We need a collaborative palletizing robot cell with a six-axis arm for the regional hospital supply stores. They lift cartons of infusion fluid by hand all day, and they buy by tender, so the sheet has to hold up line by line. Plan on 100 cells a year. Cartons arrive on a conveyor at the back and go onto 1000 x 1200 mm pallets on both sides, stacked to 1600 mm, pallet included. The usual carton is 400 x 330 mm, at least 200 mm high, nine to a layer with no overhang. The arm must handle 45 kg on top of its gripper, out to 1460 mm from its turning axis, at five cartons a minute.

The stores have 230 V single-phase 16 A sockets and 6 bar air on 12 mm hose. Draw 3.3 kW at most, and make it IP54. Pallets and conveyor apart, the cell gets 1600 x 2100 mm of floor. It may weigh 320 kg, because it goes up in a goods lift with the truck and its driver. That's a hand pallet truck: 540 mm over the forks, each 160 mm wide, 85 mm high when lowered. They may drill the floor. The tool face has to be ISO 9409-1-63-4-M6 so they can tender for other grippers later.

There's no fence, and people walk in to change pallets. Each site does its own assessment to ISO 10218-2 and may add a scanner or light curtain, so leave a connection for one. A carton mustn't fall if the power or the air fails. Their own technicians must be able to swap a single joint on site. We have a normal machine builder's shop for machining, sheet metal, welding, painting and assembly, and suppliers for castings, forgings, mouldings, extrusions, pressings, printed parts, circuit boards and catalogue components.

**Design reasoning**

**Decisions**

1. **Reach follows from the pallets.** The cups hang 442 mm below the last joint's centre. That centre must reach 1600 + 442 = 2042 mm for the top layer, and 150 + 200 + 442 = 792 mm for the first. I put the shoulder at 1417 mm, midway between them. The joints' side offsets leave 190 mm net, so a 1460 mm radius needs √(1460² − 190²) = 1448 mm in the arm's plane. The longest span is √(1448² + 625²) = 1577 mm. Links of 860 and 900 mm give 1760 mm, so the elbow stays bent. A lifting column isn't needed. A gantry over both pallets would be 2750 mm wide, against the 1600 mm allowed.

2. **The base is the pallet stop.** The shoulder's cap sweeps up to 368 mm from the turning axis, at a height where cartons stand. The skirts therefore stop the pallets at 375 mm. Wings at the rear stop them at y = 1466, which centres the 1200 mm side on the arm to 1 mm. The farthest carton's centre is then about 1275 mm out. The price is 7 mm between cap and stack, so cartons must not overhang.

3. **Anchors hold it down.** Load and gripper put 54 kg × 9.81 × (1.46 − 0.34) ≈ 590 N m over the row of feet. The standing parts resist with about 203 × 9.81 × 0.34 = 680 N m. The links reach out too, so nothing is left for braking. Ballast would use up the mass limit. Four slotted brackets take M12 floor anchors, and six feet level the cell. The anchors' pull in braking has still to be worked out.

4. **The pedestal stands inside the cabinet.** A cabinet beside the arm would take pallet or conveyor space, and a 1.21 mm sheet roof can't carry an arm. A 140 x 4 mm square steel tube runs from the deck to the arm's foot. It has I ≈ 6.5 × 10⁶ mm⁴, so 1100 N m over 995 mm tilts it 0.8 mrad, or 1.2 mm at full radius. A 100 x 4 mm tube would give 3.4 mm. The cabinet only touches it through foam.

5. **Three joint sizes, two of each.** Each has a frameless motor, a 160:1 strain-wave gear and a crossed-roller bearing.
   - Shoulder: load and gripper ask 54 × 9.81 × 1.448 ≈ 765 N m, and the links raise that to an estimated 1100 N m. The motor gives 8.6 × 160 × 0.8 = 1100 N m; the gear is rated at 1096 mean and 1534 peak. At 100:1 the motor would give only 690.
   - Base: it bears no gravity torque, but its bearing takes the same tilting moment, so it shares the shoulder's size.
   - Elbow: 54 × 9.81 × 0.9 = 477 N m, about 550 with the forearm, against 586 rated. That is 6 % on an estimate, so the forearm's share must be worked out from its masses.
   - Roll: the load hangs 152 mm aside, which asks 80 N m. Its bearing carries the forearm's bending, so it shares the elbow's size.
   - Pitch and tool: rated at 140 N m. With the gripper plumb they see little gravity torque. On its side, a 200 mm carton of 45 kg has its centre 542 mm out and would ask 240 N m, past the 229 peak, so the controller refuses that.
   - Brakes: 15 N m × 160 = 2400 N m holds the shoulder.

   A large joint at the tool alone would add about 14 kg there and 200 N m at the shoulder.

6. **Heat and leads go through the joint.** The gear screws clamp the motor casing to the housing, so heat stays in aluminium. Each drive board sits over an aluminium carrier with a heat pad. Power and bus leads run from board to board through 21 mm bores, 12 mm at the wrist. The gripper's 8 mm air tube can't share the wrist bore with them, so it runs outside, in a 21 mm conduit as far as the forearm, with slack at each joint.

7. **Joints come apart from outside.** Most modules plug into sockets and are held by radial countersunk screws and one pull-out pin, under a rubber band. The roll and tool joints have face flanges with twelve axial screws. Two reamed dowels would pair the roll joint with the flange bonded into the forearm, and its spare would need a forearm too. So one pin with 0.1 mm play clocks it, and the M6 screws carry the torque by their grip on bare faces: 12 × 9 kN × 0.15 × 0.064 m ≈ 1040 N m, against the gear's peak of 841. The joint's brake can hold 7.5 × 160 = 1200 N m, so if it shuts at speed the faces may slip by the pin's play; screws and zero are checked after such a stop. Link tubes of 122 and 102 mm with 3 mm walls are bonded and pinned to flanges. The upper one sees 1534 N m / 32,600 mm³ = 47 MPa at peak. Welding would soften the 6061-T6.

8. **The cups fit on one carton.** Two vacuum blocks carry 48 bellows cups within 304 x 371 mm, so every cup lands on it. The end screws make the gripper 405 mm long, 2.5 mm past the carton at each end, but above its neighbours. The cups, 39 mm inside the lip, hold 48 × 1195 mm² × 0.06 MPa ≈ 3.4 kN against 441 N of weight.

9. **A stop must not let go.** The ejector's supply valve is open without current. A 7 l receiver covers 350 l/min for 3 s with a 2.5 bar drop, while the arm sets the carton down. The stop button, or a scanner on the rear M12 socket, slows the arm; after 1 s the relay drops both contactors and the brakes shut.

**How it is made, at 100 a year**

- Base, pedestal and cabinet: laser-cut and folded steel with sawn tube, welded and powder coated. Threads go into thick plates, weld nuts or clinch nuts.
- Housings: A356 sand castings, 200 of each size, with machining stock at the seats and end faces.
- Caps: moulded PC-ABS, 3 mm walls with 1° draft.
- Flanges, casings and carriers: turned aluminium. Output flanges are 7075, with hardened washers under the M12 and M10 heads. The forearm flange's face toward the roll joint is masked before painting.
- Rotor shafts: 42CrMo4, seats ground in one holding.
- Vacuum blocks: a 6063 extrusion with its chamber and thread strips formed in.
- Lead funnels: printed PA12.
- Bought: gears, bearings, motors, brakes, encoders, controls, supplies, cups, ejector and air unit.

**Order of assembly**

1. Weld and coat the base, wings, pedestal and cabinet sections; fit feet and brackets.
2. Bolt down the pedestal, then the wired console, rear section, side panels and lid.
3. Build each drive on the bench. Press the wave generator on before the motor is closed, while the shaft's end can be supported.
4. Slide the drive into its housing from the neck; add bearing, seal, output flange, encoders, carrier and board.
5. Join foot, joints and links outward, connect the leads, and fit the caps last.
6. Fit gripper and conduit; level, anchor and teach.

For service, a cap comes off to reach board and brake. A joint is freed by its leads, screws and pin.

**Check against the brief**

- 45 kg at 1460 mm: to be tested. The shoulder's static 1100 N m is at its 1096 rating, with no margin. The estimated mean over a cycle is 710. The usual carton's farthest place asks about 100 N m less. Speeding up has 1534 − 1100 = 434 N m left at full radius; whether that is enough must be calculated.
- Pallets both sides, 1600 mm stack: met; the cups reach about 1970 mm at full radius.
- Conveyor at the back: met, a carton just past the brackets has its centre 1802 + 200 − 865 = 1137 mm out, within 1460.
- Carton 400 x 330 mm: met, the cups cover 304 x 371.
- Five a minute: to be tested. Two 90° swings take 2 × 1.8 s of the 12 s. The scanners' stops come on top.
- 3.3 kW: to be tested. The supplies total 3240 W output, which would leave 60 W for losses, so the controller holds the arm supply to 2600 W. At an assumed 90 % efficiency the cell then draws (2600 + 240) / 0.9 ≈ 3160 W. The battery's charger must fit in the 140 W left.
- IP54: missed as drawn, since the deck's cable grommet is open round its leads. It must be sealed, and then the cell is to be tested.
- Floor: met, 1416 x 1888 mm over the brackets, against 1600 x 2100.
- Mass: met as drawn, at about 260 kg of 320; battery and scanners must stay within the other 60.
- Pallet truck: met, with 10 mm over the forks and 4 mm at their inner edges.
- Tool face, six axes, 230 V and 12 mm air: met, with the standard's four M6 and two spare ones on a 63 mm circle, a 40 mm pilot and a 6 mm pin, six joints, a 16 A plug and a 12 mm hose coupling.
- No fence: missed until the cell has scanners, and then to be tested on each site. The connection for a scanner is there, but the cell has no scanner or torque sensor of its own; torque is inferred from two encoders. Someone can be hit, or caught in the 7 mm beside the shoulder's cap, so every cell must come with scanners that stop the arm before anyone is in reach, at some cost in output. A loaded pallet blocks the view from the base, so each site must place them to see behind both. How many it takes round pallets and conveyor, how they share the one socket and how far out they must look has to be worked out: someone walks 1.6 m in the second before the relay cuts the power.
- Carton held: power failure met by the valve while the site's air stays on; air failure alone to be tested; both together missed, since the arm is dead and the receiver lasts 3 s, so that needs the battery below, and then the same test.
- Joint swap on site: met for all six joints, the tool joint together with its tool flange.

Still open: the joints have no hard stops, so only the controller keeps them from overtwisting their leads. Stops or safety-rated limits must be designed in before release.

Not accepted: if mains fails in motion, the brakes shut at speed and the large gears may see an estimated 3560 N m, against a peak of 1534, so they are inspected after such a stop at full load. Without mains, a cap must come off before a brake can be released by hand, and someone may be pinned. A battery with a lockable switch must keep arm and controls live, so that the arm can set the carton down, or be jogged off a person at once. Its charge and current, its charger, how it takes over in full motion, how it feeds the 24 V controls too, and its place in the cabinet have to be worked out.

The battery and the scanners aren't drawn yet, and both must be in before release.

design.py (build123d, millimetres) builds the pieces and their assembly, and ends with product, the parts list, where each made piece names the folder of its shop programs. Its other words: bodies: what moves as one, the first standing still; joins: how the copies of a body hold; joints: a tree, each at 0 in the pose drawn; couples: gears, screws, belts and cables; cables: drawn only; order: each copy with the way it comes from, and how far; show: about six seconds of the product at work; stands: false if it is held, hung or bolted down; mounted: what a wall, door or bench holds; yearly: how many are made in a year; spec: the ratings, loads, sizes and flows of such a product; drives: what moves each axis; tools: tool points with their payload; unit: two parts of one bought reducer or screw; tolerances: datums, sizes and fits that matter, by piece. Part 1 of 5:

FILE: design.py
"""Collaborative palletizing cell: a six-axis arm with a vacuum gripper, on a pedestal inside its control cabinet."""

import functools
import math
from dataclasses import dataclass

from build123d import *


# ---------------------------------------------------------------- metric screws
PITCH = {3: 0.5, 4: 0.7, 5: 0.8, 6: 1.0, 8: 1.25, 10: 1.5, 12: 1.75, 16: 2.0, 20: 2.5}
TAP_DRILL = {3: 2.5, 4: 3.3, 5: 4.2, 6: 5.0, 8: 6.8, 10: 8.5, 12: 10.2, 16: 14.0, 20: 17.5}
CLEAR = {3: 3.4, 4: 4.5, 5: 5.5, 6: 6.6, 8: 9.0, 10: 11.0, 12: 13.5, 16: 17.5}
CAP_HEAD = {3: 5.5, 4: 7.0, 5: 8.5, 6: 10.0, 8: 13.0, 10: 16.0, 12: 18.0}
BUTTON_HEAD = {3: (5.7, 1.65), 4: (7.6, 2.2), 5: (9.5, 2.75), 6: (10.5, 3.3)}
KEY = {3: 2.5, 4: 3, 5: 4, 6: 5, 8: 6, 10: 8, 12: 10}
SMALL_KEY = {3: 2, 4: 2.5, 5: 3, 6: 4}
SUNK_HEAD = 2.24  # ISO 10642 head, in diameters
G18, G18_PITCH, G18_DRILL = 9.728, 0.907, 8.8  # ISO 228 G1/8

# ---------------------------------------------------------------- joints
GAP = 1  # between a housing's neck and the piece that its output turns
LEAD = 0.5  # lead-in chamfers
SLIP, WIDE_SLIP = 0.02, 0.05  # radial play of a pilot and of a wide socket, taken off the shaft
SPIGOT_RELIEF = 0.3  # a tube flange seats on its shoulder, and its spigot ends so far short of the socket's floor
PIN_GRIP, PIN_PLAY = 0.02, 0.1  # a clocking pin is pressed into one piece, and stands clear in the other
TRUE = 0.005  # radial play of the ground pilots that centre a gear and an encoder ring
GLUE, BOND = 0.05, 0.2  # radial glue line between machined faces, and in the raw bore of a drawn tube
TIGHT, LIGHT = 0.022, 0.004  # radial interference of a pressed hub, and of the ring of a thin-section bearing
SEAM_SLOPE = 14  # degrees by which a cap's seam rises toward the branch
CAP_WALL, CAP_ROOF, GROOVE_DEEP, GROOVES = 3, 3.5, 1.4, 5
CAP_FOAM, CAP_GAP, CAP_WASHER = 2, 1.35, 0.5  # the gasket free and squeezed, and the sealing washers
BAND = 1.0  # thickness of the rubber band over each circle of radial screws
GRIP, LIP = 0.1, 0.3  # how far a rubber ring is drawn into its seat, and a lip into what it wipes
SINK = 0.3  # radial screw heads lie this far under the band
CAST_STOCK = 2
BLEND = 5  # where neck and branch run into the barrel
BALL_WIDE, BALL_RISE = 7, 6  # width and section height of 68-series ball bearings
WAVE, WAVE_FREE = 1.8, 3  # wave washer as fitted and free
BRAKE_LONG, RING_THICK, HEAD_THICK, BOARD_THICK = 21, 4, 1.6, 1.6
SHIELD_THICK, SPIGOT, GEAR_ROOM = 9, 2, 4  # end shield, its pilots, and the room behind the gear
STEADY_WIDE, CARRIER_TOP, BOARD_LIFT, HEAT_PAD = 4, 5, 3, 3.5  # the cable tube's bearing, the carrier's plate, and the pad on it squeezed and free
SET_SCREW, CARRIER_SCREW, CARRIER_WINDOW = (2.5, 6), (3, 45), 13
CARRIER_SLOT, RELEASE_LEVER = (13, 25), (6, 3, 8)  # the slot for the brake's lead: wide and deep; its lever: wide, thick and height
GEAR_SCREWS, DOWEL_SLOT = 20, 0.6  # the slot for the gear's dowel is so much longer than the dowel is thick
OUTPUT_DOWEL_ANGLES = (0, 180)  # between the output screws, in both faces of the bearing's inner ring
TIE_ANGLES, BRAKE_ANGLES, POST_ANGLES = (45, 135, 225, 315), (30, 150, 270), (90, 210, 330)
CARRIER_ANGLES, HEAD_ANGLES, ENCODER_ANGLE, BRAKE_LEAD_ANGLE = (40, 160, 280), (60, 180, 300), 125, 245
PANEL_DEEP = 0.6  # the sunken field in each cap's roof


@dataclass(frozen=True)
class Size:
    """One size of joint. z runs from the neck's end face toward the cap, x toward the branch."""

    name: str
    r: float  # barrel radius
    duct: float  # the barrel is drawn out so far, away from the branch
    neck: float  # neck face to the branch's axis
    branch: float  # joint axis to the branch's face
    crown: float  # branch axis to the top of the cap
    step: float  # neck face to the barrel
    seam: float  # branch axis to the cap's seam
    round: float  # radius of the cap's edge
    wall: float
    cap_screw: int
    socket_r: float  # bore that takes the next output flange
    socket: float  # its depth
    radial: tuple  # size, length and number of the countersunk screws round it, which carry torque and bending
    dowel: tuple  # size, length and draw thread of the one pin that clocks it
    seat_r: float  # output bearing
    race_r: float  # its rollers' circle
    seal_r: float
    bearing_z: float
    gear_z: float
    shoulder: float
    motor_z: float
    gear_r: float  # the motor casing's skirt round the gear
    spline_r: float
    casing_flange: float
    flex_r: float
    boss_r: float  # the flexspline's boss, as in the gear's catalogue
    boss_thick: float  # it is tapped through
    gear_screw: tuple  # size, length, circle radius; grade 12.9, they carry the torque by friction, also when the brake shuts at speed
    output_screw: tuple  # size, length, circle radius and number; grade 12.9, they carry the working torque by friction
    output_washer: tuple  # bore, outside and thickness of the hardened washer, ISO 7092, that keeps each head out of the aluminium, if it needs one
    gear_dowel: tuple  # size and length of the one between the gear screws that keys gear and motor casing to the housing
    output_dowel: tuple  # size, length and radius of the two that key the flange to the bearing when the brake shuts at speed
    boss_dowel: tuple  # the same of the two that key the flexspline's boss to the bearing
    tie_screw: tuple  # size, length, circle radius
    casing_r: float
    stator_r: float
    rotor_r: float
    stack: float
    journal: float
    tube: tuple  # outside and wall of the cable tube
    steady: tuple  # bore, outside and name of the ball bearing at its far end
    brake_r: float
    brake_screw: int
    carrier_r: float
    post_r: float
    board_r: float
    wire: float  # diameter of each 48 V core
    phase: float  # diameter of each of the motor's cores
    phase_pitch: float  # where they leave the casing
    ratio: int
    rated: float  # the gear's highest mean torque, which the motor gives through it at 80 %
    peak: float  # the gear's limit for speeding up and braking
    speed: float

    neck_r = property(lambda s: s.r - 1)
    band_r = property(lambda s: s.neck_r - BAND)
    top = property(lambda s: s.neck + s.crown)
    ring_r = property(lambda s: s.gear_r + 0.5)
    ring_end = property(lambda s: s.shoulder + 2.5 * s.gear_screw[0] + 1)
    pilot_r = property(lambda s: s.tube[0] / 2 + 3.5)
    disc_z = property(lambda s: s.bearing_z - s.output_screw[0] - 2)
    web_z = property(lambda s: 2 - GAP - (s.socket - s.radial[0]) / 2)
    flex_z = property(lambda s: s.gear_z - SPIGOT)
    casing_z = property(lambda s: s.shoulder - s.casing_flange)
    gear_end = property(lambda s: s.motor_z - GEAR_ROOM)
    wave_z = property(lambda s: s.gear_end - round(0.3 * s.flex_r))
    stator_z = property(lambda s: s.motor_z + 14)
    casing_end = property(lambda s: s.stator_z + s.stack + 9)
    brake_z = property(lambda s: s.casing_end + SHIELD_THICK)
    carrier_z = property(lambda s: s.brake_z - SPIGOT)
    tie_z = property(lambda s: s.carrier_z - s.tie_screw[1] + 2 * s.tie_screw[0])
    ring_z = property(lambda s: s.brake_z + BRAKE_LONG + 1)
    outer_ring_z = property(lambda s: s.ring_z + RING_THICK + 0.5)
    head_z = property(lambda s: s.outer_ring_z + RING_THICK + 0.9)
    plate_z = property(lambda s: s.head_z + HEAD_THICK)
    carrier_end = property(lambda s: s.plate_z + CARRIER_TOP)
    board_z = property(lambda s: s.carrier_end + BOARD_LIFT)
    carrier_bore = property(lambda s: s.brake_r + 0.5)
    bore_r = property(lambda s: s.tube[0] / 2 - s.tube[1])
    tube_foot_r = property(lambda s: s.tube[0] / 2 - 0.5)
    lug_in = property(lambda s: 2 * s.cap_screw + 0.5)


LARGE = Size("Large", r=95, duct=30, neck=108, branch=114, crown=126, step=38, seam=78, round=9, wall=6, cap_screw=4,
             socket_r=86, socket=16, radial=(6, 16, 18), dowel=(8, 16, 5), seat_r=89, race_r=71, seal_r=82,
             bearing_z=16, gear_z=36, shoulder=44, motor_z=95, gear_r=76, spline_r=70, casing_flange=3, flex_r=63.5, boss_r=40, boss_thick=14,
             gear_screw=(6, 40, 83), output_screw=(12, 50, 31.5, 8), output_washer=(13, 20, 2), gear_dowel=(6, 18), output_dowel=(6, 16, 52), boss_dowel=(8, 20, 34),
             tie_screw=(5, 75, 70.5), casing_r=66, stator_r=59, rotor_r=37.5, stack=48, journal=40, tube=(28, 3.5), steady=(25, 32, "6705"),
             brake_r=50, brake_screw=4, carrier_r=57.5, post_r=55, board_r=62, wire=5, phase=5, phase_pitch=6.5, ratio=160, rated=1096, peak=1534, speed=90)
MEDIUM = Size("Medium", r=82, duct=26, neck=88, branch=96, crown=118, step=33, seam=80, round=8, wall=5, cap_screw=4,
              socket_r=74, socket=13, radial=(5, 16, 16), dowel=(6, 14, 4), seat_r=76, race_r=60, seal_r=70,
              bearing_z=14, gear_z=30, shoulder=37, motor_z=76, gear_r=65, spline_r=58, casing_flange=3, flex_r=51, boss_r=32, boss_thick=15,
              gear_screw=(5, 35, 70.5), output_screw=(10, 40, 25, 8), output_washer=(10.5, 18, 1.6), gear_dowel=(5, 16), output_dowel=(5, 16, 41), boss_dowel=(6, 16, 27.5),
              tie_screw=(5, 65, 59.5), casing_r=54.5, stator_r=49, rotor_r=31, stack=38, journal=35, tube=(26, 2.5), steady=(25, 32, "6705"),
              brake_r=43, brake_screw=4, carrier_r=49.5, post_r=55, board_r=62, wire=5, phase=4.2, phase_pitch=6.5, ratio=160, rated=586, peak=841, speed=100)
SMALL = Size("Small", r=53, duct=18, neck=86, branch=65, crown=88, step=33, seam=65, round=6, wall=4.5, cap_screw=3,
             socket_r=46.5, socket=11, radial=(4, 12, 12), dowel=(5, 10, 3), seat_r=48, race_r=37.5, seal_r=43,
             bearing_z=10, gear_z=22, shoulder=27, motor_z=56, gear_r=40.5, spline_r=36, casing_flange=2, flex_r=31.5, boss_r=20, boss_thick=8,
             gear_screw=(3, 25, 44.5), output_screw=(6, 25, 15.75, 8), output_washer=(), gear_dowel=(3, 12), output_dowel=(3, 12, 26), boss_dowel=(4, 10, 16.5),
             tie_screw=(3, 55, 37), casing_r=34.5, stator_r=31, rotor_r=20, stack=28, journal=25, tube=(16, 2), steady=(15, 21, "6702"),
             brake_r=28, brake_screw=3, carrier_r=34, post_r=36, board_r=40, wire=3, phase=2.6, phase_pitch=3.5, ratio=160, rated=140, peak=229, speed=180)


@dataclass(frozen=True)
class Coupling:
    """The face on which the roll or the tool joint is screwed to what it turns; z as in its Size."""

    size: Size
    r: float
    z: float
    pilot_r: float
    screw: tuple  # size, length, circle radius, number
    dowel: tuple  # size and length
    dowel_angles: tuple  # between the screws; a single one has play in the piece that is screwed on, so that any spare joint fits


ROLL_END = Coupling(MEDIUM, r=70, z=-2, pilot_r=47, screw=(6, 20, 64, 12), dowel=(6, 16), dowel_angles=(0,))
TOOL_END = Coupling(SMALL, r=52, z=-9, pilot_r=29, screw=(4, 12, 45.5, 12), dowel=(4, 16), dowel_angles=(0, 180))
COUPLING_PILOT = 3


@dataclass(frozen=True)
class Connector:
    """A keyed, latching plug and its surface-mounted socket: x points out of the mouth, and the board's face is z = 0."""

    name: str
    what: str
    wide: float
    high: float
    long: float
    nose: float  # the plug goes so far into the socket
    grip: float  # and stands so far out of it


BUS = Connector("Bus", "CLIK-Mate 1.5 mm, 5 poles, 3 A", 11.8, 6, 7, 4, 3)
SENSOR = Connector("Sensor", "GH 1.25 mm, 2 poles, 1 A", 5.75, 4.25, 4.05, 3, 2)
BRAKE = Connector("Brake", "GH 1.25 mm, 3 poles, 1 A", 7, 4.25, 4.05, 3, 2)
ENCODER = Connector("Encoder", "GH 1.25 mm, 6 poles, 1 A", 10.75, 4.25, 4.05, 3, 2)
SOCKET_WALL, PLUG_PLAY, BARB, BUS_D = 0.6, 0.05, (1.2, 2, 0.4), 3  # the latch's barb: long, wide and high; the bus lead


@dataclass(frozen=True)
class Terminal:
    """A screw terminal that is soldered into a drive board, and the ring lug on it: x points along the core."""

    name: str
    amps: int  # continuous
    side: float
    pins: int  # in each row
    span: float  # between the outer pins
    pitch: float  # from one terminal to the next
    plus: int  # thread of the 48 V terminal: the other core's lug doesn't go on it
    minus: int  # thread of all others
    lug: float  # from the screw to the end of the barrel
    barrel: float
    core: float
    section: str


ARM_TERMINAL = Terminal("Arm", 85, side=10, pins=3, span=8.87, pitch=13.2, plus=5, minus=4, lug=14, barrel=7, core=LARGE.wire, section="4 to 6 mm2")
WRIST_TERMINAL = Terminal("Wrist", 50, side=7, pins=2, span=5.87, pitch=10.2, plus=4, minus=3, lug=11, barrel=4.5, core=SMALL.wire, section="1.5 to 2.5 mm2")
TERMINAL_HIGH, TERMINAL_THREAD, TERMINAL_SCREW, LUG_THICK = 6.5, 6, 6, 1
TERMINAL_PIN, TERMINAL_HOLE = (1.1, 2.5), 1.85  # the square pins end 0.9 under the board, and 2.1 over the carrier
CORE_Z = TERMINAL_HIGH + LUG_THICK / 2


@dataclass(frozen=True)
class Feed:
    """A pair of 48 V cores that goes from a drive board down the cable tube."""

    terminal: Terminal
    angle: float
    radius: float  # of its terminals
    down: tuple  # where each core turns down: toward the terminals, and to its side


ARM_FEED, WRIST_OUTLET, WRIST_FEED = Feed(ARM_TERMINAL, 90, 35, (1, 3)), Feed(WRIST_TERMINAL, 45, 34, (4, 1.7)), Feed(WRIST_TERMINAL, 90, 27, (1.5, 1.7))
BUS_ANGLE = 270
FUNNEL_WALL, FUNNEL_PLAY, FUNNEL_REACH, FUNNEL_BELL, FUNNEL_RIM, FUNNEL_EAR = 1, 0.4, 6, 6, 1.5, (7, 3)  # lines the cable tube's mouth
CABLE_TIE, TIE_HEAD = (2.5, 1), 3.5

# ---------------------------------------------------------------- arm
AXIS_Y, SHOULDER_Z = 865, 1417
UPPER_ARM, FOREARM = 860, 900
UPPER_D, FORE_D = 122, 102
TUBE_WALL, TUBE_SEAT, SEAT_WALL, CROSS_PIN = 3, 50, 4, (6, 8)  # links and stem are bonded on spigots and pinned flush
SHOULDER_FLARE, ELBOW_FLARE, WRIST_COLLAR, FOREARM_COLLAR = 40, 36, 3, 12  # socket face to the tube's end
HEADING, UPPER_RISE, FORE_RISE = 72, 58, -34.5
FOOT_SIDE, FOOT_THICK, FOOT_Z, FOOT_BOLTS, FOOT_BORE = 200, 36, 1192, 160, 70
COLLAR_HIGH = SHOULDER_Z - LARGE.neck - GAP - FOOT_Z - FOOT_THICK
COLLAR_FLOOR, COLLAR_SCREW_R, COLLAR_SCREWS, COLLAR_PILOT = 12, 70, 8, 3
FOOT_DOWEL, FOOT_DOWEL_R = (10, 24), 85  # two clock the foot plate on the pedestal, and two the collar on the plate
CONDUIT_D, HOLDER_LIFT, HOLDER_WIDE, CLAMP_WIDE, CLAMP_THICK = 21, 36, 36, 20, 0.8
HOLDER_FOOT = 2.5  # under the band
UPPER_CLAMPS, FORE_CLAMPS = (206, 677), (163, 729)  # along each link from its first joint

# ---------------------------------------------------------------- gripper
TOOL_STEP, TOOL_STEP_R, TOOL_FACE_R, TOOL_LONG, TOOL_SINK = 19, 50.5, 40, 34, (7.5, 6)
TOOL_CIRCLE_R, TOOL_PILOT_R, TOOL_PIN, TOOL_ANGLES = 31.5, 20, 6, (45, 135, 225, 315)  # ISO 9409-1-63-4-M6
STEM_PIN_HOLE = TOOL_PIN + 0.03  # reamed over size, so that pilot and pin of any tool flange go in at once
SPARE_ANGLES = (90, 270)  # two more M6 on the standard's circle, which the stem uses too
STEM_D, STEM_LONG, STEM_FLANGE_R, STEM_FLANGE, STEM_PILOT = 46, 204, 38, 10, 4
BRIDGE_WIDE, BRIDGE_LONG, BRIDGE_THICK, BRIDGE_BAR = 296, 260, 12.7, 50
BRIDGE_WAIST, BRIDGE_SLOT = 80, (68, 24)
BRIDGE_SCREWS = [(sx * x, sy * 105) for x in (43, 133) for sx in (-1, 1) for sy in (-1, 1)]
BLOCK_X, BLOCK_WIDE, BLOCK_HIGH, BLOCK_LONG = 88, 130, 50, 384
BLOCK_SKIN, BLOCK_SIDE, BLOCK_FLOOR, BLOCK_ROOF, BLOCK_BOSS = 2, 5.5, 5, 5, 15  # floor, roof and boss are strips under the threads
GASKET, GASKET_GAP = 1.0, 0.8
END_THICK, END_SCREW_X, END_SCREW_Z = 4.76, 56, 16
CUP_D, CUP_HIGH, CUP_PITCH, CUP_COUNT = 42, 54, (43, 47), (3, 8)
INLET_Y, SWITCH_Y = (-50, 50), 160
EJECTOR, EJECTOR_Y, EJECTOR_SCREWS = (36, 86, 20), 56, (30, 60)  # behind the stem
SOLENOID, SUPPLY_Y, BLOW_OFF_Y = (30, 18, 14), 15, 45  # the pilots of its supply and blow-off valves
STRAPS, STRAP_WIDE = (42, 96), 28  # below the tool flange

# ---------------------------------------------------------------- base
DECK_Z, SKIRT_Z, BASE_HALF, BASE_LONG = 165, 8, 375, 1716
DECK_T, DECK_R, BASE_END_T, TUNNEL_T, TUNNEL_R = 2.66, 3, 3.42, 1.9, 2
FORKS_Y, FORK_WIDE, FORK_TOP = (650, 1117), 255, 95
RIB_X, SUB_PLATE, PLATE_T = 150, (297.34, 300), 12.7
WING_DEEP, WING_END, WING_ROOT_T = 250, 708, 6.35
WING_Y = BASE_LONG - WING_DEEP / 2
WING_BOLTS_Y, WING_BOLTS_Z, WING_PAD, WING_PAD_Z = (-52, 40), (62, 132), (36, 116), 101
WING_BOLTS = [(y, z) for y in WING_BOLTS_Y for z in WING_BOLTS_Z]
HATCH, HATCH_X = (276, 112), 542  # service opening in the back of each wing
SENSOR_PLATE_AT, SIDE_PLATE_AT, SENSOR_PLATE = (567, 89), (1368, 80), (196, 104, 6.35)  # in each wing's face, and in each skirt before it
CORNER_BLOCK = (60, 60)  # the sensors look at the pallet's corner block, so far from the corner and above the floor
SENSOR_LONG = 35
SENSOR_SCREWS = {6: [(-83, 38), (83, -38)], 4: [(-83, -38), (83, 38), (-43, 28), (-43, -28), (43, 28), (43, -28)]}
SIDE_SCREWS = [(-83, -38), (83, 38)]
ANCHOR_X, ANCHOR_WIDE, ANCHOR_T, ANCHOR_R, ANCHOR_HIGH, ANCHOR_LONG = 327, 76, 7.94, 10, 84, 70
ANCHOR_SLOT = (19, 14)
ANCHOR_LIFT = 4  # the brackets are slotted so far for levelling
PAD_T, PAD_Z, ANCHOR_SCREWS = 15.88, (18, 92), [(x, z) for x in (-23, 23) for z in (42, 68)]
LEVEL_PLATE, LEVEL_Z, BETWEEN_FORKS = 60, 35, FORKS_Y[1] - FORKS_Y[0] - FORK_WIDE - 2 * TUNNEL_T

# ---------------------------------------------------------------- pedestal
POST_SIDE, POST_WALL, POST_CORNER, POST_TOP_T, POST_FOOT = 140, 4, 8, 19.05, 280
POST_Z = DECK_Z + PLATE_T
POST_LONG = FOOT_Z - POST_TOP_T - POST_Z
POST_BOLTS = [(sx * x, sy * y) for x, y in ((115, 55), (55, 115)) for sx in (-1, 1) for sy in (-1, 1)]
POST_DOWEL, POST_DOWELS = (12, 28), [(-115, -115), (115, 115)]
POST_CABLE_Z, GUSSET = 800, (62, 160, 6.35)
GUIDE_R, GUIDE_OUT, GUIDES_AT = 20, 30, [(1, 645), (1, 785), (-1, 520)]  # cable rings: side and height

# ---------------------------------------------------------------- cabinet
SHEET, SHEET_R = 1.21, 1.5
HALF, FRONT_Y, SEAMS_Y, REAR_Y, CORNER = 180, 20, (751, 987), 1186, 26
TOP_Z, SLOPE_Z, SLOPE = 1185, 898, 45
KNEE_Y = FRONT_Y + TOP_Z - SLOPE_Z
SEAM_GAP, RETURN_Y = 0.5, 62
BEND_LAND = 0.4  # a slanting edge begins so far from a bend
TUBE_SIDE, TUBE_T, SEAM_LAP = 20, 1.5, 9  # square tube behind the seams and the door
HEM, HEM_SCREW_X, HEM_SCREWS_Y = 25, 193, ((80, 405, 735), (767, 971), (1003, 1150))
HEM_STRIP, HEM_STRIP_Y = (20, 1100, 6.35), 615
LID_LEDGE, LID_SCREW_X, LID_SCREWS_Y, LID_GAP, LID_FOAM = 68, 125, (775, 963), 3, 4.5
TOP_SCREWS_Y = (690, 1090)  # in line with the lid's, in the console's top and in the rear one
VENT, VENT_CUT, VENT_THICK, VENT_SCREW, SLATS = 148.5, 124, 11, 68, 17
VENT_NOTCH, VENT_NOTCH_X = (14, 5, 3), 28  # for prising the louvre open
ISOLATOR_HOLE, ISOLATOR_SQUARE = 22.5, 48  # four screws from behind keep it from turning
FRONT_VENT_Z, SIDE_VENT_AT, ISOLATOR_Z, PLUG_Z, PLUG_HOLE = 291, (548, 1066), 667, 219, 16
FASCIA, FASCIA_T, FASCIA_R, FASCIA_EDGE, FASCIA_S = (350, 330), 7.94, 22, 2, 217  # s runs up the slope from the front edge
SCREEN, SCREEN_S, CONTROLS_S, CONTROLS_X = (304, 228), 235, 80, (-104, -52, 0, 52, 104)
CONTROL_HOLE, CONTROL_KEY, CONTROL_RECESS = 22.5, (3.2, 24.1), (40, 3)  # IEC 60947-5-1: hole, key notch, and a panel under 6 thick
KEYED_X = (CONTROLS_X[0], CONTROLS_X[-1])  # stop button and key switch are twisted
GLASS, SCREEN_WINDOW = [side + 2 for side in SCREEN], [side + 3 for side in SCREEN]
SCREEN_CASE, SCREEN_DEEP, SCREEN_FLANGE = (329, 256), 45, (345, 278)  # round a 15 inch LCD module of 326.5 x 253.5
SCREEN_POCKET, POCKET_DEEP, POCKET_R = [side + 2 for side in SCREEN_CASE], 5, 4  # in the fascia's back, and through the sheet
PANEL_FOAM, PANEL_GAP, SCREEN_SEAL, FASCIA_SEAL = 2, 1.35, 9, 4  # foam strips: free, squeezed, and their widths
SCREEN_SCREWS = [(side * 168.5, SCREEN_S + s) for side in (-1, 1) for s in (-120, -40, 40, 120)] + [(x, SCREEN_S + side * 135) for side in (-1, 1) for x in (-78, 78)]
FASCIA_SCREWS = [(side * x, 62) for side in (-1, 1) for x in (26, 78, 130)]  # below the controls
LAMPS_AT, PALLET_BUTTONS_AT = (132, 480), (140, 385)
DOOR_Y, DOOR_Z, DOOR_CORNER, DOOR_FRAME_IN, DOOR_FRAME_R = (100, 700), (225, 1135), 235, 55, 60
DOOR_SEAL = (11, 5.5, 1.5)  # hollow section: wide, high and wall
DOOR_LAP, DOOR_T, DOOR_GAP, LATCHES_AT, HINGES_Z = 14, 1.52, 4, [(128, 320), (128, 820)], (340, 1020)
HINGE_Y, HINGE_SCREWS = 717, [(y, z) for y in (-30, 14) for z in (-16, 16)]
BOX, BOX_Y, PLINTH, PLINTH_T, BOX_SCREWS = (170, 140, 66), 1062, (150, 110), 19.05, [(x, y) for x in (-62, 62) for y in (-42, 42)]
PANEL, PANEL_T, PANEL_AT, SPACER_D, SPACER_LONG = (520, 700), 1.9, (450, 580), 16, 16  # backplate
PANEL_SCREWS = [(u, v) for u in (-245, 245) for v in (-335, 335)]
RAILS_V, RAIL_LONG, RAIL_SCREWS_U, EARTH_AT = (160, 285), 440, (-205, 205), (225, 85)
# flange-mounted units on the backplate: size and middle
UNITS = {"Controller": ((300, 190, 110), (-50, -225)), "Arm supply": ((278, 178, 64), (-50, -15)), "Brake chopper": ((70, 150, 60), (185, -60))}
# units on the rails: size, rail and places along it
RAIL_UNITS = {"Breaker": ((36, 85, 70), 0, [-170]), "Contactor": ((45, 85, 90), 0, [-110, -60]), "Safety relay": ((45, 99, 112), 0, [-5]),
              "Control supply": ((63, 110, 113), 0, [60]), "Arm breaker": ((36, 85, 70), 0, [125]), "Brake breaker": ((18, 85, 70), 0, [165]),
              "Logic breaker": ((18, 85, 70), 0, [187]), "Sink resistor": ((22.5, 90, 70), 1, [-186]),
              "IO module": ((120, 90, 62), 1, [-110]), "Terminal strip": ((84, 55, 45), 1, [0]), "Earth terminals": ((84, 55, 45), 1, [90]),
              "Mains terminals": ((40, 70, 55), 1, [170])}
MAINS_AT, NETWORK_AT, SAFETY_AT, AIR_AT, AIR_PASS_AT, DRAIN_AT = (60, 300), (0, 300), (-60, 300), (-30, 560), (-140, 640), (-140, 230)  # rear wall
RECEIVER, RECEIVER_AT, RECEIVER_OUT = (150, 420), (-95, 930), 81  # air store inside the rear wall
RECEIVER_PORTS = {"inlet": 45, "drain": 15, "switch": -15, "outlet": -45}


# ---------------------------------------------------------------- features that many pieces share
UP, DOWN = (Align.CENTER, Align.CENTER, Align.MIN), (Align.CENTER, Align.CENTER, Align.MAX)
FLIP = Rot(180, 0, 0)


def section(points):
    """Half section (radius, z) of a round piece."""
    with BuildSketch(Plane.XZ) as sketch:
        Polygon(*points, align=None)
    return sketch.sketch


def turned(points):
    """A plain round piece from its half section."""
    with BuildPart() as piece:
        revolve(section(points), Axis.Z)
    return piece.part


def ring(inside, outside, start, end):
    return [(inside, start), (outside, start), (outside, end), (inside, end)]


def circle_of(radius, angles, z=0):
    """Places on a circle: a list of angles, or a number of even steps that begin half a step from +x."""
    angles = [(k + 0.5) * 360 / angles for k in range(angles)] if isinstance(angles, int) else angles
    return [Pos(radius * math.cos(math.radians(a)), radius * math.sin(math.radians(a)), z) for a in angles]


def facing(origin, way):
    """A place whose z points the given way."""
    return Plane(origin, z_dir=way).location


def holes(places, d, depth):
    """Holes that go from each place along its -z."""
    with Locations(*places):
        Cylinder(d / 2, depth, align=DOWN, mode=Mode.SUBTRACT)


def blind_threads(places, d, depth):
    """Tapped to depth, and drilled three pitches further."""
    holes(places, d, depth)
    holes(places, TAP_DRILL[d], depth + 3 * PITCH[d])


def threads(places, d, depth, pitch=None):
    """The tapped holes of a bought unit, as the product lists them."""
    return [{"male": False, "d": d, "pitch": pitch or PITCH[d], "from": tuple(p.position), "to": tuple((p * Pos(0, 0, -depth)).position)} for p in places]


def male_thread(d, pitch, start, end):
    return [{"male": True, "d": d, "pitch": pitch, "from": (0, 0, start), "to": (0, 0, end)}]


def hex_socket(across, top, depth):
    with BuildSketch(Plane.XY.offset(top)) as sketch:
        RegularPolygon(across / 2, 6, major_radius=False)
    extrude(sketch.sketch, -depth, mode=Mode.SUBTRACT)


# ---------------------------------------------------------------- standard parts
def shank(d, length):
    tip = min(0.12 * d, 0.6)
    return [(d / 2, tip - length), (d / 2 - tip, -length), (0, -length)]


@functools.cache
def make_cap_screw(d, length):
    """ISO 4762."""
    r = CAP_HEAD[d] / 2
    with BuildPart() as screw:
        revolve(section([(0, d), (r - 0.09 * d, d), (r, 0.9 * d), (r, 0), (d / 2, 0), *shank(d, length)]), Axis.Z)
        hex_socket(KEY[d], d, 0.55 * d)
    return screw.part


@functools.cache
def make_sunk_screw(d, length):
    """ISO 10642."""
    r = SUNK_HEAD * d / 2
    with BuildPart() as screw:
        revolve(section([(0, 0), (r, 0), (d / 2, d / 2 - r), *shank(d, length)]), Axis.Z)
        hex_socket(SMALL_KEY[d], 0, 0.44 * d)
    return screw.part


@functools.cache
def make_button_screw(d, length):
    """ISO 7380."""
    r, high = BUTTON_HEAD[d][0] / 2, BUTTON_HEAD[d][1]
    with BuildPart() as screw:
        revolve(section([(0, high), (0.4 * r, high), (0.9 * r, 0.4 * high), (r, 0.15 * high), (r, 0), (d / 2, 0), *shank(d, length)]), Axis.Z)
        hex_socket(SMALL_KEY[d], high, 0.6 * high)
    return screw.part


@functools.cache
def make_dowel(d, length):
    """ISO 2338, or ISO 8734 if it is hardened."""
    with BuildPart() as pin:
        Cylinder(d / 2, length, align=UP)
        chamfer(pin.edges().filter_by(GeomType.CIRCLE), 0.1 * d)
    return pin.part


def draw_thread(length):
    return length - 4


def make_draw_pin(d, length, thread):
    """DIN 7979: a puller screws into its outer end."""
    with BuildPart() as pin:
        add(make_dowel(d, length))
        holes([Pos(0, 0, length)], thread, draw_thread(length))
    return pin.part


@functools.cache
def make_washer(bore, outside, thick):
    return turned(ring(bore / 2, outside / 2, 0, thick))


@functools.cache
def make_nut(d, across, high):
    with BuildPart() as nut:
        with BuildSketch():
            RegularPolygon(across / 2, 6, major_radius=False)
            Circle(d / 2, mode=Mode.SUBTRACT)
        extrude(amount=high)
    return nut.part


def make_set_screw(d, length):
    """ISO 4026."""
    with BuildPart() as screw:
        revolve(section([(0, 0), (d / 2, 0), *shank(d, length)]), Axis.Z)
        hex_socket(d / 2, 0, 0.6 * d)
    return screw.part


# ---------------------------------------------------------------- the socket that joins one module to the next
def radial_places(s, radius, angles=None):
    """Places round a socket whose mouth is at z = 0, each looking outward."""
    angles = angles or [(k + 0.5) * 360 / s.radial[2] for k in range(s.radial[2])]
    return [Rot(0, 0, a) * Pos(radius, 0, -s.socket / 2) * Rot(0, 90, 0) for a in angles]


def dowel_places(s, radius):
    return radial_places(s, radius, [0])


def socket_holes(s, mouth):
    """Countersunk holes through a socket's wall, and the clocking pin's clearance hole."""
    d = s.radial[0]
    start, sink = s.band_r + SINK, SUNK_HEAD * d / 2 + 2 * SINK
    cutter = turned([(0, 0), (sink, 0), (CLEAR[d] / 2, CLEAR[d] / 2 - sink), (CLEAR[d] / 2, s.socket_r - start - 1), (0, s.socket_r - start - 1)])
    with Locations(*[mouth * p for p in radial_places(s, start)]):
        add(cutter, mode=Mode.SUBTRACT)
    holes([mouth * p for p in dowel_places(s, start)], s.dowel[0] + PIN_PLAY, start - s.socket_r + 1)


def spigot_wall(s):
    return s.radial[0] + 4


def spigot_holes(s, mouth):
    """Tapped holes through a spigot's wall, and the reamed one that holds the clocking pin."""
    holes([mouth * p for p in radial_places(s, s.socket_r + 1)], s.radial[0], spigot_wall(s) + 2)
    holes([mouth * p for p in dowel_places(s, s.socket_r + 1)], s.dowel[0] - PIN_GRIP, spigot_wall(s) + 2)


def spigot_end(s, z):
    """The end of a spigot at z, from its bore to its outside."""
    inside, outside = s.socket_r - spigot_wall(s), s.socket_r - WIDE_SLIP
    return [(inside, z + LEAD), (inside + LEAD, z), (outside - LEAD, z), (outside, z + LEAD)]


def make_band(s):
    """White rubber band over the radial screws. It is 3 % smaller when free, and is drawn as stretched on"""
    return turned(ring(s.band_r - GRIP, s.neck_r, -s.socket, 0))


# ---------------------------------------------------------------- housing and cap
def mouth_of(s):
    return Plane((s.branch, 0, s.neck), x_dir=(0, 0, 1), z_dir=(1, 0, 0)).location


def seam_of(s):
    return Pos(0, 0, s.neck + s.seam) * Rot(0, -SEAM_SLOPE, 0)


def lugs_of(s):
    """Where the cap's four screws stand: each place is the spot face in the housing's lug."""
    r, slope = s.r - s.lug_in, math.tan(math.radians(SEAM_SLOPE))
    spots = [(r * math.cos(math.radians(a)) - s.duct * (abs(a) > 90), r * math.sin(math.radians(a))) for a in (50, 130, -130, -50)]
    return [Pos(x, y, round(s.neck + s.seam + x * slope - 2, 1)) for x, y in spots]


def round_the_barrel(s, half):
    """Sweeps a half section round the joint's axis and round the duct's."""
    with BuildPart() as form:
        revolve(half.rotate(Axis.Z, -90), Axis.Z, 180)
        revolve(Pos(-s.duct, 0, 0) * half.rotate(Axis.Z, 90), Axis((-s.duct, 0, 0), (0, 0, 1)), 180)
        for turn in (90, -90):
            extrude(half.rotate(Axis.Z, turn), s.duct, dir=(-1, 0, 0))
    return form.part


def drawn_out(s, radius, start, end, edge=0, slope=6):
    """The barrel's form: a cylinder drawn out by the duct, with a shallow cone and a round edge at its start."""
    drop = radius * math.tan(math.radians(slope))
    with BuildSketch(Plane.XZ) as half:
        Polygon((0, start - drop), (radius, start), (radius, end), (0, end), align=None)
        if edge:
            fillet(half.vertices().group_by(Axis.X)[-1].sort_by(Axis.Y)[0], edge)
    return round_the_barrel(s, half.sketch)


@functools.cache
def housing_skin(s, past=0):
    """Neck, barrel and branch, blended into one solid that runs on past the machined faces."""
    with BuildPart() as skin:
        barrel = add(drawn_out(s, s.r, s.step, s.top + 20, edge=s.round - 1))
        with Locations((0, 0, -past)):
            neck = Cylinder(s.neck_r, s.step + s.round + 2 + past, align=UP, rotation=(0, 0, 90))
        with Locations(mouth_of(s) * Pos(0, 0, past)):
            branch = Cylinder(s.neck_r, s.branch + past, align=DOWN, rotation=(0, 0, 90))
        fillet(new_edges(barrel, neck, branch, combined=skin.part), BLEND)
    return skin.part


@functools.cache
def housing_room(s, past=1):
    """The cored room: it leaves stock in the seats, the gear's shoulder ring and the cap's lugs."""
    ledge = s.branch - s.socket - 4
    with BuildPart() as room:
        with Locations(mouth_of(s) * Pos(0, 0, -s.branch)):
            revolve_side = [(0, 0), (s.neck_r - s.wall, 0), (s.neck_r - s.wall, ledge - 4), (s.socket_r - CAST_STOCK - 1, ledge),
                            (s.socket_r - CAST_STOCK - 1, s.branch + past), (0, s.branch + past)]
            add(turned(revolve_side).rotate(Axis.Z, 90))
        add(turned([(0, 0), (s.r - 0.4, 0), (s.r - 0.4, s.ring_end + 2), (0, s.ring_end - 6)]), mode=Mode.SUBTRACT)
        add(drawn_out(s, s.r - s.wall, s.ring_end + 3, s.top + 20 + past, edge=3, slope=10) & Pos(0, 0, s.shoulder) * Box(400, 400, 400, align=UP, mode=Mode.PRIVATE))
        add(turned([(0, -past), (s.seat_r - CAST_STOCK, -past), (s.seat_r - CAST_STOCK, s.shoulder - CAST_STOCK - 3),
                    (s.ring_r - CAST_STOCK, s.shoulder - CAST_STOCK), (s.ring_r - CAST_STOCK, s.ring_end + 10), (0, s.ring_end + 10)]).rotate(Axis.Z, 90))
        for lug in lugs_of(s):
            x, y, z = lug.position
            with BuildSketch(Plane.XY.offset(z - 4 * s.cap_screw - 2)) as pad:
                with Locations((x, y + math.copysign(15, y))):
                    SlotCenterToCenter(30, 3 * s.cap_screw, rotation=90)
            extrude(pad.sketch, 4 * s.cap_screw + 12, mode=Mode.SUBTRACT)
    return room.part


def gear_dowels(s, z):
    return circle_of(s.gear_screw[2], [0], z)


def make_housing(s):
    with BuildPart() as housing:
        add(housing_skin(s))
        add(housing_room(s), mode=Mode.SUBTRACT)
        split(bisect_by=Plane(seam_of(s)), keep=Keep.BOTTOM)
        # seat of the output bearing and the gear
        revolve(section([(0, 0), (s.seat_r + LEAD, 0), (s.seat_r, LEAD), (s.seat_r, s.shoulder), (s.ring_r, s.shoulder),
                         (s.ring_r, s.ring_end + 2), (0, s.ring_end + 2)]), Axis.Z, mode=Mode.SUBTRACT)
        d, _, radius = s.gear_screw
        holes([p * FLIP for p in circle_of(radius, GEAR_SCREWS, s.shoulder)], d, s.ring_end - s.shoulder + 5)
        holes([p * FLIP for p in gear_dowels(s, s.shoulder)], s.gear_dowel[0], s.ring_end - s.shoulder + 5)
        # socket for the next output flange and rebate for its band
        with Locations(mouth_of(s)):
            add(turned([(0, 0), (s.socket_r + LEAD, 0), (s.socket_r, -LEAD), (s.socket_r, -s.socket), (0, -s.socket)]), mode=Mode.SUBTRACT)
            add(turned(ring(s.band_r, s.neck_r + BLEND, -s.socket, 0)), mode=Mode.SUBTRACT)
        socket_holes(s, mouth_of(s))
        holes([p * Pos(0, 0, 5) for p in lugs_of(s)], 2 * s.cap_screw, 5)
        blind_threads(lugs_of(s), s.cap_screw, 2.5 * s.cap_screw)
    return housing.part


CAP_GRIP = 6  # length of a cap screw above its spot face
CAP_DRAFT = math.tan(math.radians(1))


def cap_form(s, side, roof):
    """The cap as a solid, set in by side and roof; it has the barrel's radius at the middle of the seam."""
    radius = lambda z: s.r - side - (z - s.neck - s.seam) * CAP_DRAFT
    with BuildSketch(Plane.XZ) as half:
        Polygon((0, s.neck), (radius(s.neck), s.neck), (radius(s.top - roof), s.top - roof), (0, s.top - roof), align=None)
        fillet(half.vertices().group_by(Axis.Y)[-1].sort_by(Axis.X)[-1], s.round - side)
    return round_the_barrel(s, half.sketch)


def screw_cones(s, d, start):
    """A drafted cone round each cap screw, from that height above its spot face up through the roof."""
    with Locations(*[p * Pos(0, 0, start) for p in lugs_of(s)]):
        Cone(d / 2, d / 2 + s.crown * CAP_DRAFT, s.crown, align=UP, mode=Mode.SUBTRACT)


@functools.cache
def cap_room(s):
    """The cap's inside, round the bosses of its screws."""
    with BuildPart() as room:
        add(cap_form(s, CAP_WALL, CAP_ROOF))
        screw_cones(s, CAP_HEAD[s.cap_screw] + 4.6, -2)
    return room.part


def cap_field(s):
    """The sunken D on the plain half of the roof."""
    r, edge = s.r - s.lug_in - s.cap_screw - 3, round(0.06 * s.r)
    with BuildSketch(Plane.XY.offset(s.top)) as field:
        SlotCenterToCenter(2 * s.duct, 2 * r)
        with Locations((-edge, 0)):
            Rectangle(2 * s.r, 2 * s.r, align=(Align.MIN, Align.CENTER), mode=Mode.SUBTRACT)
        fillet(field.vertices().group_by(Axis.X)[-1], s.round / 2)
    return field.sketch


def make_cap(s):
    pitch = round(0.135 * s.r, 1)
    with BuildPart() as grooves:
        with Locations(*[(0.08 * s.r + k * pitch, 0, s.top + 1) for k in range(GROOVES)]):
            Box(0.45 * pitch, 3 * s.r, s.round + 3, align=DOWN)
        add(cap_form(s, GROOVE_DEEP, GROOVE_DEEP), mode=Mode.SUBTRACT)
    with BuildPart() as cap:
        add(cap_form(s, 0, 0))
        add(cap_room(s), mode=Mode.SUBTRACT)
        add(grooves.part, mode=Mode.SUBTRACT)
        extrude(cap_field(s), -PANEL_DEEP, mode=Mode.SUBTRACT)
        split(bisect_by=Plane(seam_of(s)).offset(CAP_GAP))
        # bosses that pilot in the housing's spot faces
        with Locations(*lugs_of(s)):
            Cone(s.cap_screw - 0.35, s.cap_screw - 0.2, 5, align=UP)
        holes([p * Pos(0, 0, CAP_GRIP + 1) for p in lugs_of(s)], CLEAR[s.cap_screw], CAP_GRIP + 1)
        screw_cones(s, CAP_HEAD[s.cap_screw] + 1.2, CAP_GRIP)
    return cap.part


def make_cap_gasket(s):
    """Closed-cell foam on the sloping seam."""
    stretch = 1 / math.cos(math.radians(SEAM_SLOPE))
    ends = s.r * (stretch - 1)
    with BuildPart() as gasket:
        with BuildSketch():
            with Locations((-s.duct * stretch / 2, 0)):
                SlotCenterToCenter(s.duct * stretch + 1.6 * ends, 2 * s.r - 1)
                SlotCenterToCenter(s.duct * stretch + 1.6 * ends, 2 * (s.r - s.cap_screw + 0.2), mode=Mode.SUBTRACT)
        extrude(amount=CAP_FOAM)
    return gasket.part


# ---------------------------------------------------------------- inside a joint
def output_hub(s):
    """From the sealing rim to the cable bore: the side of an output flange that faces the bearing."""
    rim = s.bearing_z - s.gear_screw[0] - 1
    hub, tube, pilot = s.race_r - 2, s.tube_foot_r, s.pilot_r - SLIP
    return [(s.seal_r, rim - LEAD), (s.seal_r - LEAD, rim), (hub + 2, rim), (hub, s.bearing_z), (pilot, s.bearing_z),
            (pilot, s.bearing_z + 5 - LEAD), (pilot - LEAD, s.bearing_z + 5), (tube + LEAD, s.bearing_z + 5), (tube, s.bearing_z + 5 - LEAD),
            (tube, s.disc_z + 2), (s.bore_r, s.disc_z + 2), (s.bore_r, s.disc_z)]


def output_dowels(s, z):
    return circle_of(s.output_dowel[2], OUTPUT_DOWEL_ANGLES, z)


def boss_dowels(s, z):
    return circle_of(s.boss_dowel[2], OUTPUT_DOWEL_ANGLES, z)


def output_holes(s):
    d, _, radius, count = s.output_screw
    holes(circle_of(radius, count, s.bearing_z), CLEAR[d], s.bearing_z - s.disc_z)
    holes(output_dowels(s, s.bearing_z), s.output_dowel[0] - PIN_GRIP, s.bearing_z - s.web_z)


def output_flange_section(s):
    """The web is as deep as the radial screws leave room for, and the heads of the output screws lie in a recess."""
    inside, web = s.socket_r - spigot_wall(s), s.web_z
    recess = s.output_screw[2] + (s.output_washer[1] if s.output_washer else CAP_HEAD[s.output_screw[0]]) / 2 + 2
    return [*spigot_end(s, -GAP - s.socket), (s.socket_r - WIDE_SLIP, -GAP), (s.seal_r, -GAP), *output_hub(s),
            (recess - 1, s.disc_z), (recess, s.disc_z - 1), (recess, web + LEAD), (recess + LEAD, web), (inside - 1, web), (inside, web - 1)]


def make_output_flange(s):
    with BuildPart() as flange:
        revolve(section(output_flange_section(s)), Axis.Z)
        output_holes(s)
        spigot_holes(s, Pos(0, 0, -GAP))
    return flange.part


def coupling_screws(c, z):
    return circle_of(c.screw[2], c.screw[3], z)


def coupling_dowels(c, z):
    return circle_of(c.screw[2], c.dowel_angles, z)


def coupling_thick(c):
    """Under its screws a face flange ends at the neck."""
    return (-GAP if c.screw[2] > c.size.seal_r else output_hub(c.size)[1][1]) - c.z

def face_flange_section(c):
    s = c.size
    ledge = [(c.r, -GAP), (s.seal_r, -GAP)] if c.r > s.seal_r else []
    return [(c.pilot_r, c.z + LEAD), (c.pilot_r + LEAD, c.z), (c.r - LEAD, c.z), (c.r, c.z + LEAD), *ledge, *output_hub(s), (c.pilot_r - 1, s.disc_z), (c.pilot_r, s.disc_z - 1)]


def make_face_flange(c):
    """Output flange of the roll and of the tool joint: what they turn is screwed on from outside."""
    with BuildPart() as flange:
        revolve(section(face_flange_section(c)), Axis.Z)
        output_holes(c.size)
        holes([p * FLIP for p in coupling_screws(c, c.z)], c.screw[0], coupling_thick(c))
        holes([p * FLIP for p in coupling_dowels(c, c.z)], c.dowel[0], coupling_thick(c))
    return flange.part


def coupling_pilot(c, bore, z):
    """The boss, on a face at z, that centres a piece in a face flange: from its bore to its root."""
    pilot = c.pilot_r - SLIP
    return [(bore, z + COUPLING_PILOT), (pilot - LEAD, z + COUPLING_PILOT), (pilot, z + COUPLING_PILOT - LEAD), (pilot, z)]


def cable_tube_section(s):
    """The foot is pressed into the output flange. The journal carries the output encoder ring, on a shoulder, and runs in the steady bearing."""
    start, r, foot, journal = s.disc_z + 2, s.tube[0] / 2, s.tube_foot_r + TIGHT, s.steady[0] / 2 + LIGHT
    return [(s.bore_r, start), (foot - 0.3, start), (foot, start + 0.3), (foot, s.bearing_z + 6), (r, s.bearing_z + 6), (r, s.outer_ring_z), (journal, s.outer_ring_z),
            (journal, s.carrier_end - 0.3), (journal - 0.3, s.carrier_end), (s.bore_r, s.carrier_end)]


def make_cable_tube(s):
    return turned(cable_tube_section(s))


def make_seal(s):
    """Rotary lip seal between the neck and the output flange."""
    end = s.bearing_z - s.gear_screw[0] - 2
    return turned([(s.seat_r + GRIP, 0.5), (s.seat_r + GRIP, end), (s.seat_r - 1.5, end), (s.seat_r - 1.5, 2), (s.seal_r + 2, 2), (s.seal_r + 1.5, end - 0.5),
                   (s.seal_r - LIP, end - 1), (s.seal_r + 0.5, 0.5)])


def make_grease_ring(s):
    """V-ring on the cable tube: it wipes the rotor shaft's end, and keeps the gear's grease from the brake and the encoders."""
    r, z = s.tube[0] / 2, s.wave_z
    return turned([(0.97 * r, z - 6), (r + 2.5, z - 6), (r + 3.2, z - 3), (r + 1.2, z - 2.6), (r + 3.2, z - LIP), (r + 2.6, z + LIP), (0.97 * r, z - 2.2)])


def make_bore_bush(s):
    """Keeps the leads off the edge of the output flange's bore."""
    r, z = s.bore_r, s.disc_z
    return turned([(r - 0.8, z), (r + 0.2, z - 1.5), (r + 2.5, z - 1.5), (r + 2.5, z), (r + TIGHT, z), (r + TIGHT, z + 6), (r - 0.8, z + 6)])


def race(s, play):
    """The line between the rings of the crossed-roller bearing, with the rollers' V."""
    r, middle, roller = s.race_r + play, (s.bearing_z + s.gear_z) / 2, (s.gear_z - s.bearing_z) / 4
    return [(r, s.bearing_z), (r, middle - roller), (r + roller, middle), (r, middle + roller), (r, s.gear_z)]


def spline_pilot_r(s):
    """The circular spline is centred in the bearing's outer ring, as the flexspline is in its inner ring."""
    return s.race_r + 4


def make_output_bearing_outer(s):
    d, _, radius = s.gear_screw
    recess = [(s.race_r + 0.1, s.gear_z - SPIGOT), (spline_pilot_r(s), s.gear_z - SPIGOT), (spline_pilot_r(s), s.gear_z)]
    with BuildPart() as outer:
        revolve(section([*race(s, 0.1)[:-1], *recess, (s.seat_r - WIDE_SLIP, s.gear_z), (s.seat_r - WIDE_SLIP, s.bearing_z)]), Axis.Z)
        holes(circle_of(radius, GEAR_SCREWS, s.gear_z), CLEAR[d], s.gear_z)
    return outer.part


def make_output_bearing_inner(s):
    """Its recess centres the flexspline's boss."""
    (d, _, radius, count), (pin, pin_long, _) = s.output_screw, s.output_dowel
    recess = [(s.boss_r + LEAD, s.gear_z), (s.boss_r, s.gear_z - LEAD), (s.boss_r, s.flex_z), (s.pilot_r, s.flex_z)]
    with BuildPart() as inner:
        revolve(section([*race(s, 0), *recess, (s.pilot_r, s.bearing_z)]), Axis.Z)
        holes(circle_of(radius, count, s.gear_z), CLEAR[d], s.gear_z)
        holes([p * FLIP for p in output_dowels(s, s.bearing_z)], pin + PIN_PLAY, pin_long / 2 + 1)
        holes(boss_dowels(s, s.flex_z), s.boss_dowel[0], s.boss_dowel[1] / 2)
    return inner.part


def tie_places(s, z):
    return circle_of(s.tie_screw[2], TIE_ANGLES, z)


def make_circular_spline(s):
    d, _, radius = s.gear_screw
    z, pilot, flange, body = s.gear_z, spline_pilot_r(s) - TRUE, s.seat_r - WIDE_SLIP, s.spline_r - 2 * TRUE
    with BuildPart() as spline:
        revolve(section([(s.flex_r + 2, z + 0.5), (s.race_r + 1.5, z + 0.5), (s.race_r + 1.5, z - 1.5), (pilot, z - 1.5), (pilot, z), (flange, z), (flange, s.casing_z),
                         (body, s.casing_z), (body, s.gear_end), (s.flex_r + 0.1, s.gear_end), (s.flex_r + 0.1, s.wave_z), (s.flex_r + 2, s.wave_z - 2)]), Axis.Z)
        holes(circle_of(radius, GEAR_SCREWS, s.casing_z), CLEAR[d], s.casing_z)
        # the pilots centre the spline, so the dowel stands in a radial slot and only keeps it from turning
        with BuildSketch(Plane.XY.offset(z)):
            with Locations(*gear_dowels(s, 0)):
                SlotOverall(s.gear_dowel[0] + DOWEL_SLOT, s.gear_dowel[0] + 2 * SLIP)
        extrude(amount=s.casing_z - z, mode=Mode.SUBTRACT)
    return spline.part


def flex_places(s):
    return [p * FLIP for p in circle_of(s.output_screw[2], s.output_screw[3], s.flex_z)]


def make_flexspline(s):
    """The diaphragm flexes over its catalogue width, from the boss to the cup. The dowels' holes are blind, so no pin can get into the gear."""
    boss, z, end = s.boss_r - TRUE, s.gear_z, s.flex_z + s.boss_thick
    pin, pin_long, _ = s.boss_dowel
    with BuildPart() as cup:
        revolve(section([(s.pilot_r, s.flex_z), (boss, s.flex_z), (boss, z + 1), (s.flex_r, z + 1), (s.flex_r, s.gear_end), (s.flex_r - 1, s.gear_end),
                         (s.flex_r - 1, z + 2), (boss, z + 2), (boss, end), (s.pilot_r, end)]), Axis.Z)
        holes(flex_places(s), s.output_screw[0], s.boss_thick)
        holes([p * FLIP for p in boss_dowels(s, s.flex_z)], pin + PIN_PLAY, pin_long / 2 + 1)
    return cup.part


def make_wave_generator(s):
    bore, outside, end = s.journal / 2 - 1, s.flex_r - 1.1, s.gear_end
    return turned([(bore, s.wave_z), (outside, s.wave_z), (outside, end), (0.7 * outside, end), (0.7 * outside, end - 3), (bore + 4, end - 3), (bore + 4, end), (bore, end)])


def casing_section(s):
    """The skirt reaches over the gear, and the gear screws clamp its flange to the housing: the motor's heat and the board's stay in aluminium all the way."""
    front, seat, flange, outside = s.gear_end + 1, s.journal / 2 + BALL_RISE, s.seat_r - WIDE_SLIP, s.casing_r - SLIP
    floor, spring = s.motor_z + BALL_WIDE, s.motor_z - WAVE
    return [(s.spline_r + LEAD, s.casing_z), (flange, s.casing_z), (flange, s.shoulder - LEAD), (flange - LEAD, s.shoulder), (s.gear_r, s.shoulder),
            (s.gear_r, s.tie_z - LEAD), (s.gear_r - LEAD, s.tie_z), (outside, s.tie_z), (outside, s.casing_end - LEAD), (outside - LEAD, s.casing_end),
            (s.stator_r + LEAD, s.casing_end), (s.stator_r, s.casing_end - LEAD), (s.stator_r, s.stator_z), (s.stator_r - 1.5, s.stator_z), (s.stator_r - 1.5, floor),
            (seat + LEAD, floor), (seat, floor - LEAD), (seat, spring), (seat - 1.5, spring), (seat - 1.5, front), (s.spline_r, front), (s.spline_r, s.casing_z + LEAD)]


NOTCH_DEEP, SLEEVE = 9, 0.9


def notch_wide(s):
    """The motor's three cores and its sensor's lead leave side by side, on the duct's side. The notch is open, so the stator goes in with its lugs on."""
    return math.ceil(2 * s.phase_pitch + s.phase + 8)


def lead_z(s):
    return s.casing_end - (NOTCH_DEEP - SLEEVE + SPIGOT) / 2


def make_motor_casing(s):
    d, _, radius = s.gear_screw
    with BuildPart() as casing:
        revolve(section(casing_section(s)), Axis.Z)
        with Locations((-s.stator_r, 0, s.casing_end)):
            Box(30, notch_wide(s), NOTCH_DEEP, align=DOWN, mode=Mode.SUBTRACT)
        holes(circle_of(radius, GEAR_SCREWS, s.shoulder), CLEAR[d], s.casing_flange)
        holes(gear_dowels(s, s.shoulder), s.gear_dowel[0], s.casing_flange)
        blind_threads(tie_places(s, s.tie_z), s.tie_screw[0], 2 * s.tie_screw[0] + 1.2)
    return casing.part


def make_lead_grommet(s):
    """Lines the notch."""
    with BuildPart() as grommet:
        revolve(section(ring(s.stator_r, s.casing_r - 0.1, s.casing_end - NOTCH_DEEP, s.casing_end - 0.1)), Axis.Z)
        with Locations((-s.stator_r, 0, s.casing_end)):
            Box(30, notch_wide(s), NOTCH_DEEP, align=DOWN, mode=Mode.INTERSECT)
        with Locations((-s.stator_r, 0, s.casing_end - SPIGOT)):
            Box(30, notch_wide(s) - 2 * SLEEVE, NOTCH_DEEP - SPIGOT - SLEEVE, align=DOWN, mode=Mode.SUBTRACT)
    return grommet.part


def make_stator(s):
    bore, core, coil, end = s.rotor_r + 0.5, s.stator_r - GLUE, s.stator_r - 3, s.stator_z + s.stack
    return turned([(bore, s.stator_z), (bore + 2, s.stator_z), (bore + 2, s.stator_z - 6), (coil, s.stator_z - 6), (coil, s.stator_z), (core, s.stator_z),
                   (core, end), (coil, end), (coil, end + 6), (bore + 2, end + 6), (bore + 2, end), (bore, end)])


def land_r(s):
    return s.journal / 2 + 1.75


def make_magnet_ring(s):
    return turned(ring(land_r(s) + GLUE, s.rotor_r, s.stator_z, s.stator_z + s.stack))


def shaft_steps(s):
    """Radius and end of each length of the rotor shaft: wave generator, bearing, land, collar, magnets, bearing, brake, encoder."""
    j = s.journal / 2
    return [(j - 1 + TIGHT, s.gear_end), (j + LIGHT, s.motor_z + BALL_WIDE), (land_r(s), s.stator_z - 3), (j + 4, s.stator_z), (land_r(s), s.brake_z - BALL_WIDE),
            (j + LIGHT, s.brake_z - 0.2), (j - 1 + TIGHT, s.ring_z), (j - 2 - TRUE, s.ring_z + RING_THICK)]


GROUND_SEATS = (0, 1, 5, 6, 7)


def shaft_section(s, stock=0):
    steps, bore, z = [(r + stock * (k in GROUND_SEATS), end) for k, (r, end) in enumerate(shaft_steps(s))], s.tube[0] / 2 + 1, s.wave_z
    points = [(bore, z)]
    for k, (radius, end) in enumerate(steps):
        rises, falls = k == 0 or radius > steps[k - 1][0], k == len(steps) - 1 or radius > steps[k + 1][0]
        points += [(radius - 0.3, z), (radius, z + 0.3)] if rises else [(radius, z)]
        points += [(radius, end - 0.3), (radius - 0.3, end)] if falls else [(radius, end)]
        z = end
    return [*points, (bore, z)]


def make_rotor_shaft(s):
    return turned(shaft_section(s))


def make_ball_bearing_inner(s):
    """With the balls, as a ridge."""
    r = s.journal / 2
    return turned([(r, 0), (r + 1.9, 0), (r + 1.9, 1.8), (r + 4.6, 2.6), (r + 4.6, 4.4), (r + 1.9, 5.2), (r + 1.9, BALL_WIDE), (r, BALL_WIDE)])


def make_ball_bearing_outer(s):
    inside = s.journal / 2
    return turned([(inside + 2, 0.3), (inside + 4.1, 0.3), (inside + 4.1, 0), (inside + BALL_RISE, 0), (inside + BALL_RISE, BALL_WIDE),
                   (inside + 4.1, BALL_WIDE), (inside + 4.1, BALL_WIDE - 0.3), (inside + 2, BALL_WIDE - 0.3),
                   (inside + 2, 5.2), (inside + 4.65, 4.45), (inside + 4.65, 2.55), (inside + 2, 1.8)])


def make_wave_washer(s):
    """Preloads the front bearing, which slides in its seat. Its waves are left out"""
    return turned(ring(s.journal / 2 + 4.2, s.journal / 2 + BALL_RISE - 0.2, 0, WAVE))


def shield_section(s):
    """The rear bearing takes the gear's thrust both ways: its outer ring lies between this lip and the brake's plate, its inner ring between the shaft's land and the brake's hub."""
    rim, seat, floor, pilot = s.casing_end - SPIGOT, s.journal / 2 + BALL_RISE - LIGHT, s.brake_z - BALL_WIDE, s.carrier_bore - SLIP
    return [(seat - 1.8, s.casing_end), (s.casing_r, s.casing_end), (s.casing_r, rim), (s.gear_r, rim), (s.gear_r, s.carrier_z - LEAD), (s.gear_r - LEAD, s.carrier_z),
            (pilot, s.carrier_z), (pilot, s.brake_z - LEAD), (pilot - LEAD, s.brake_z), (seat + LEAD, s.brake_z), (seat, s.brake_z - LEAD), (seat, floor), (seat - 1.8, floor)]


def brake_places(s, z):
    return circle_of(s.brake_r - s.brake_screw - 0.5, BRAKE_ANGLES, z)


def post_places(s, z):
    return circle_of(s.post_r, POST_ANGLES, z)


def carrier_places(s, z):
    return circle_of((s.carrier_bore + s.carrier_r) / 2, CARRIER_ANGLES, z)


def make_end_shield(s):
    with BuildPart() as shield:
        revolve(section(shield_section(s)), Axis.Z)
        holes(tie_places(s, s.carrier_z), CLEAR[s.tie_screw[0]], SHIELD_THICK)
        holes(brake_places(s, s.brake_z), s.brake_screw, SHIELD_THICK)
        holes(carrier_places(s, s.carrier_z), CARRIER_SCREW[0], SHIELD_THICK)
    return shield.part
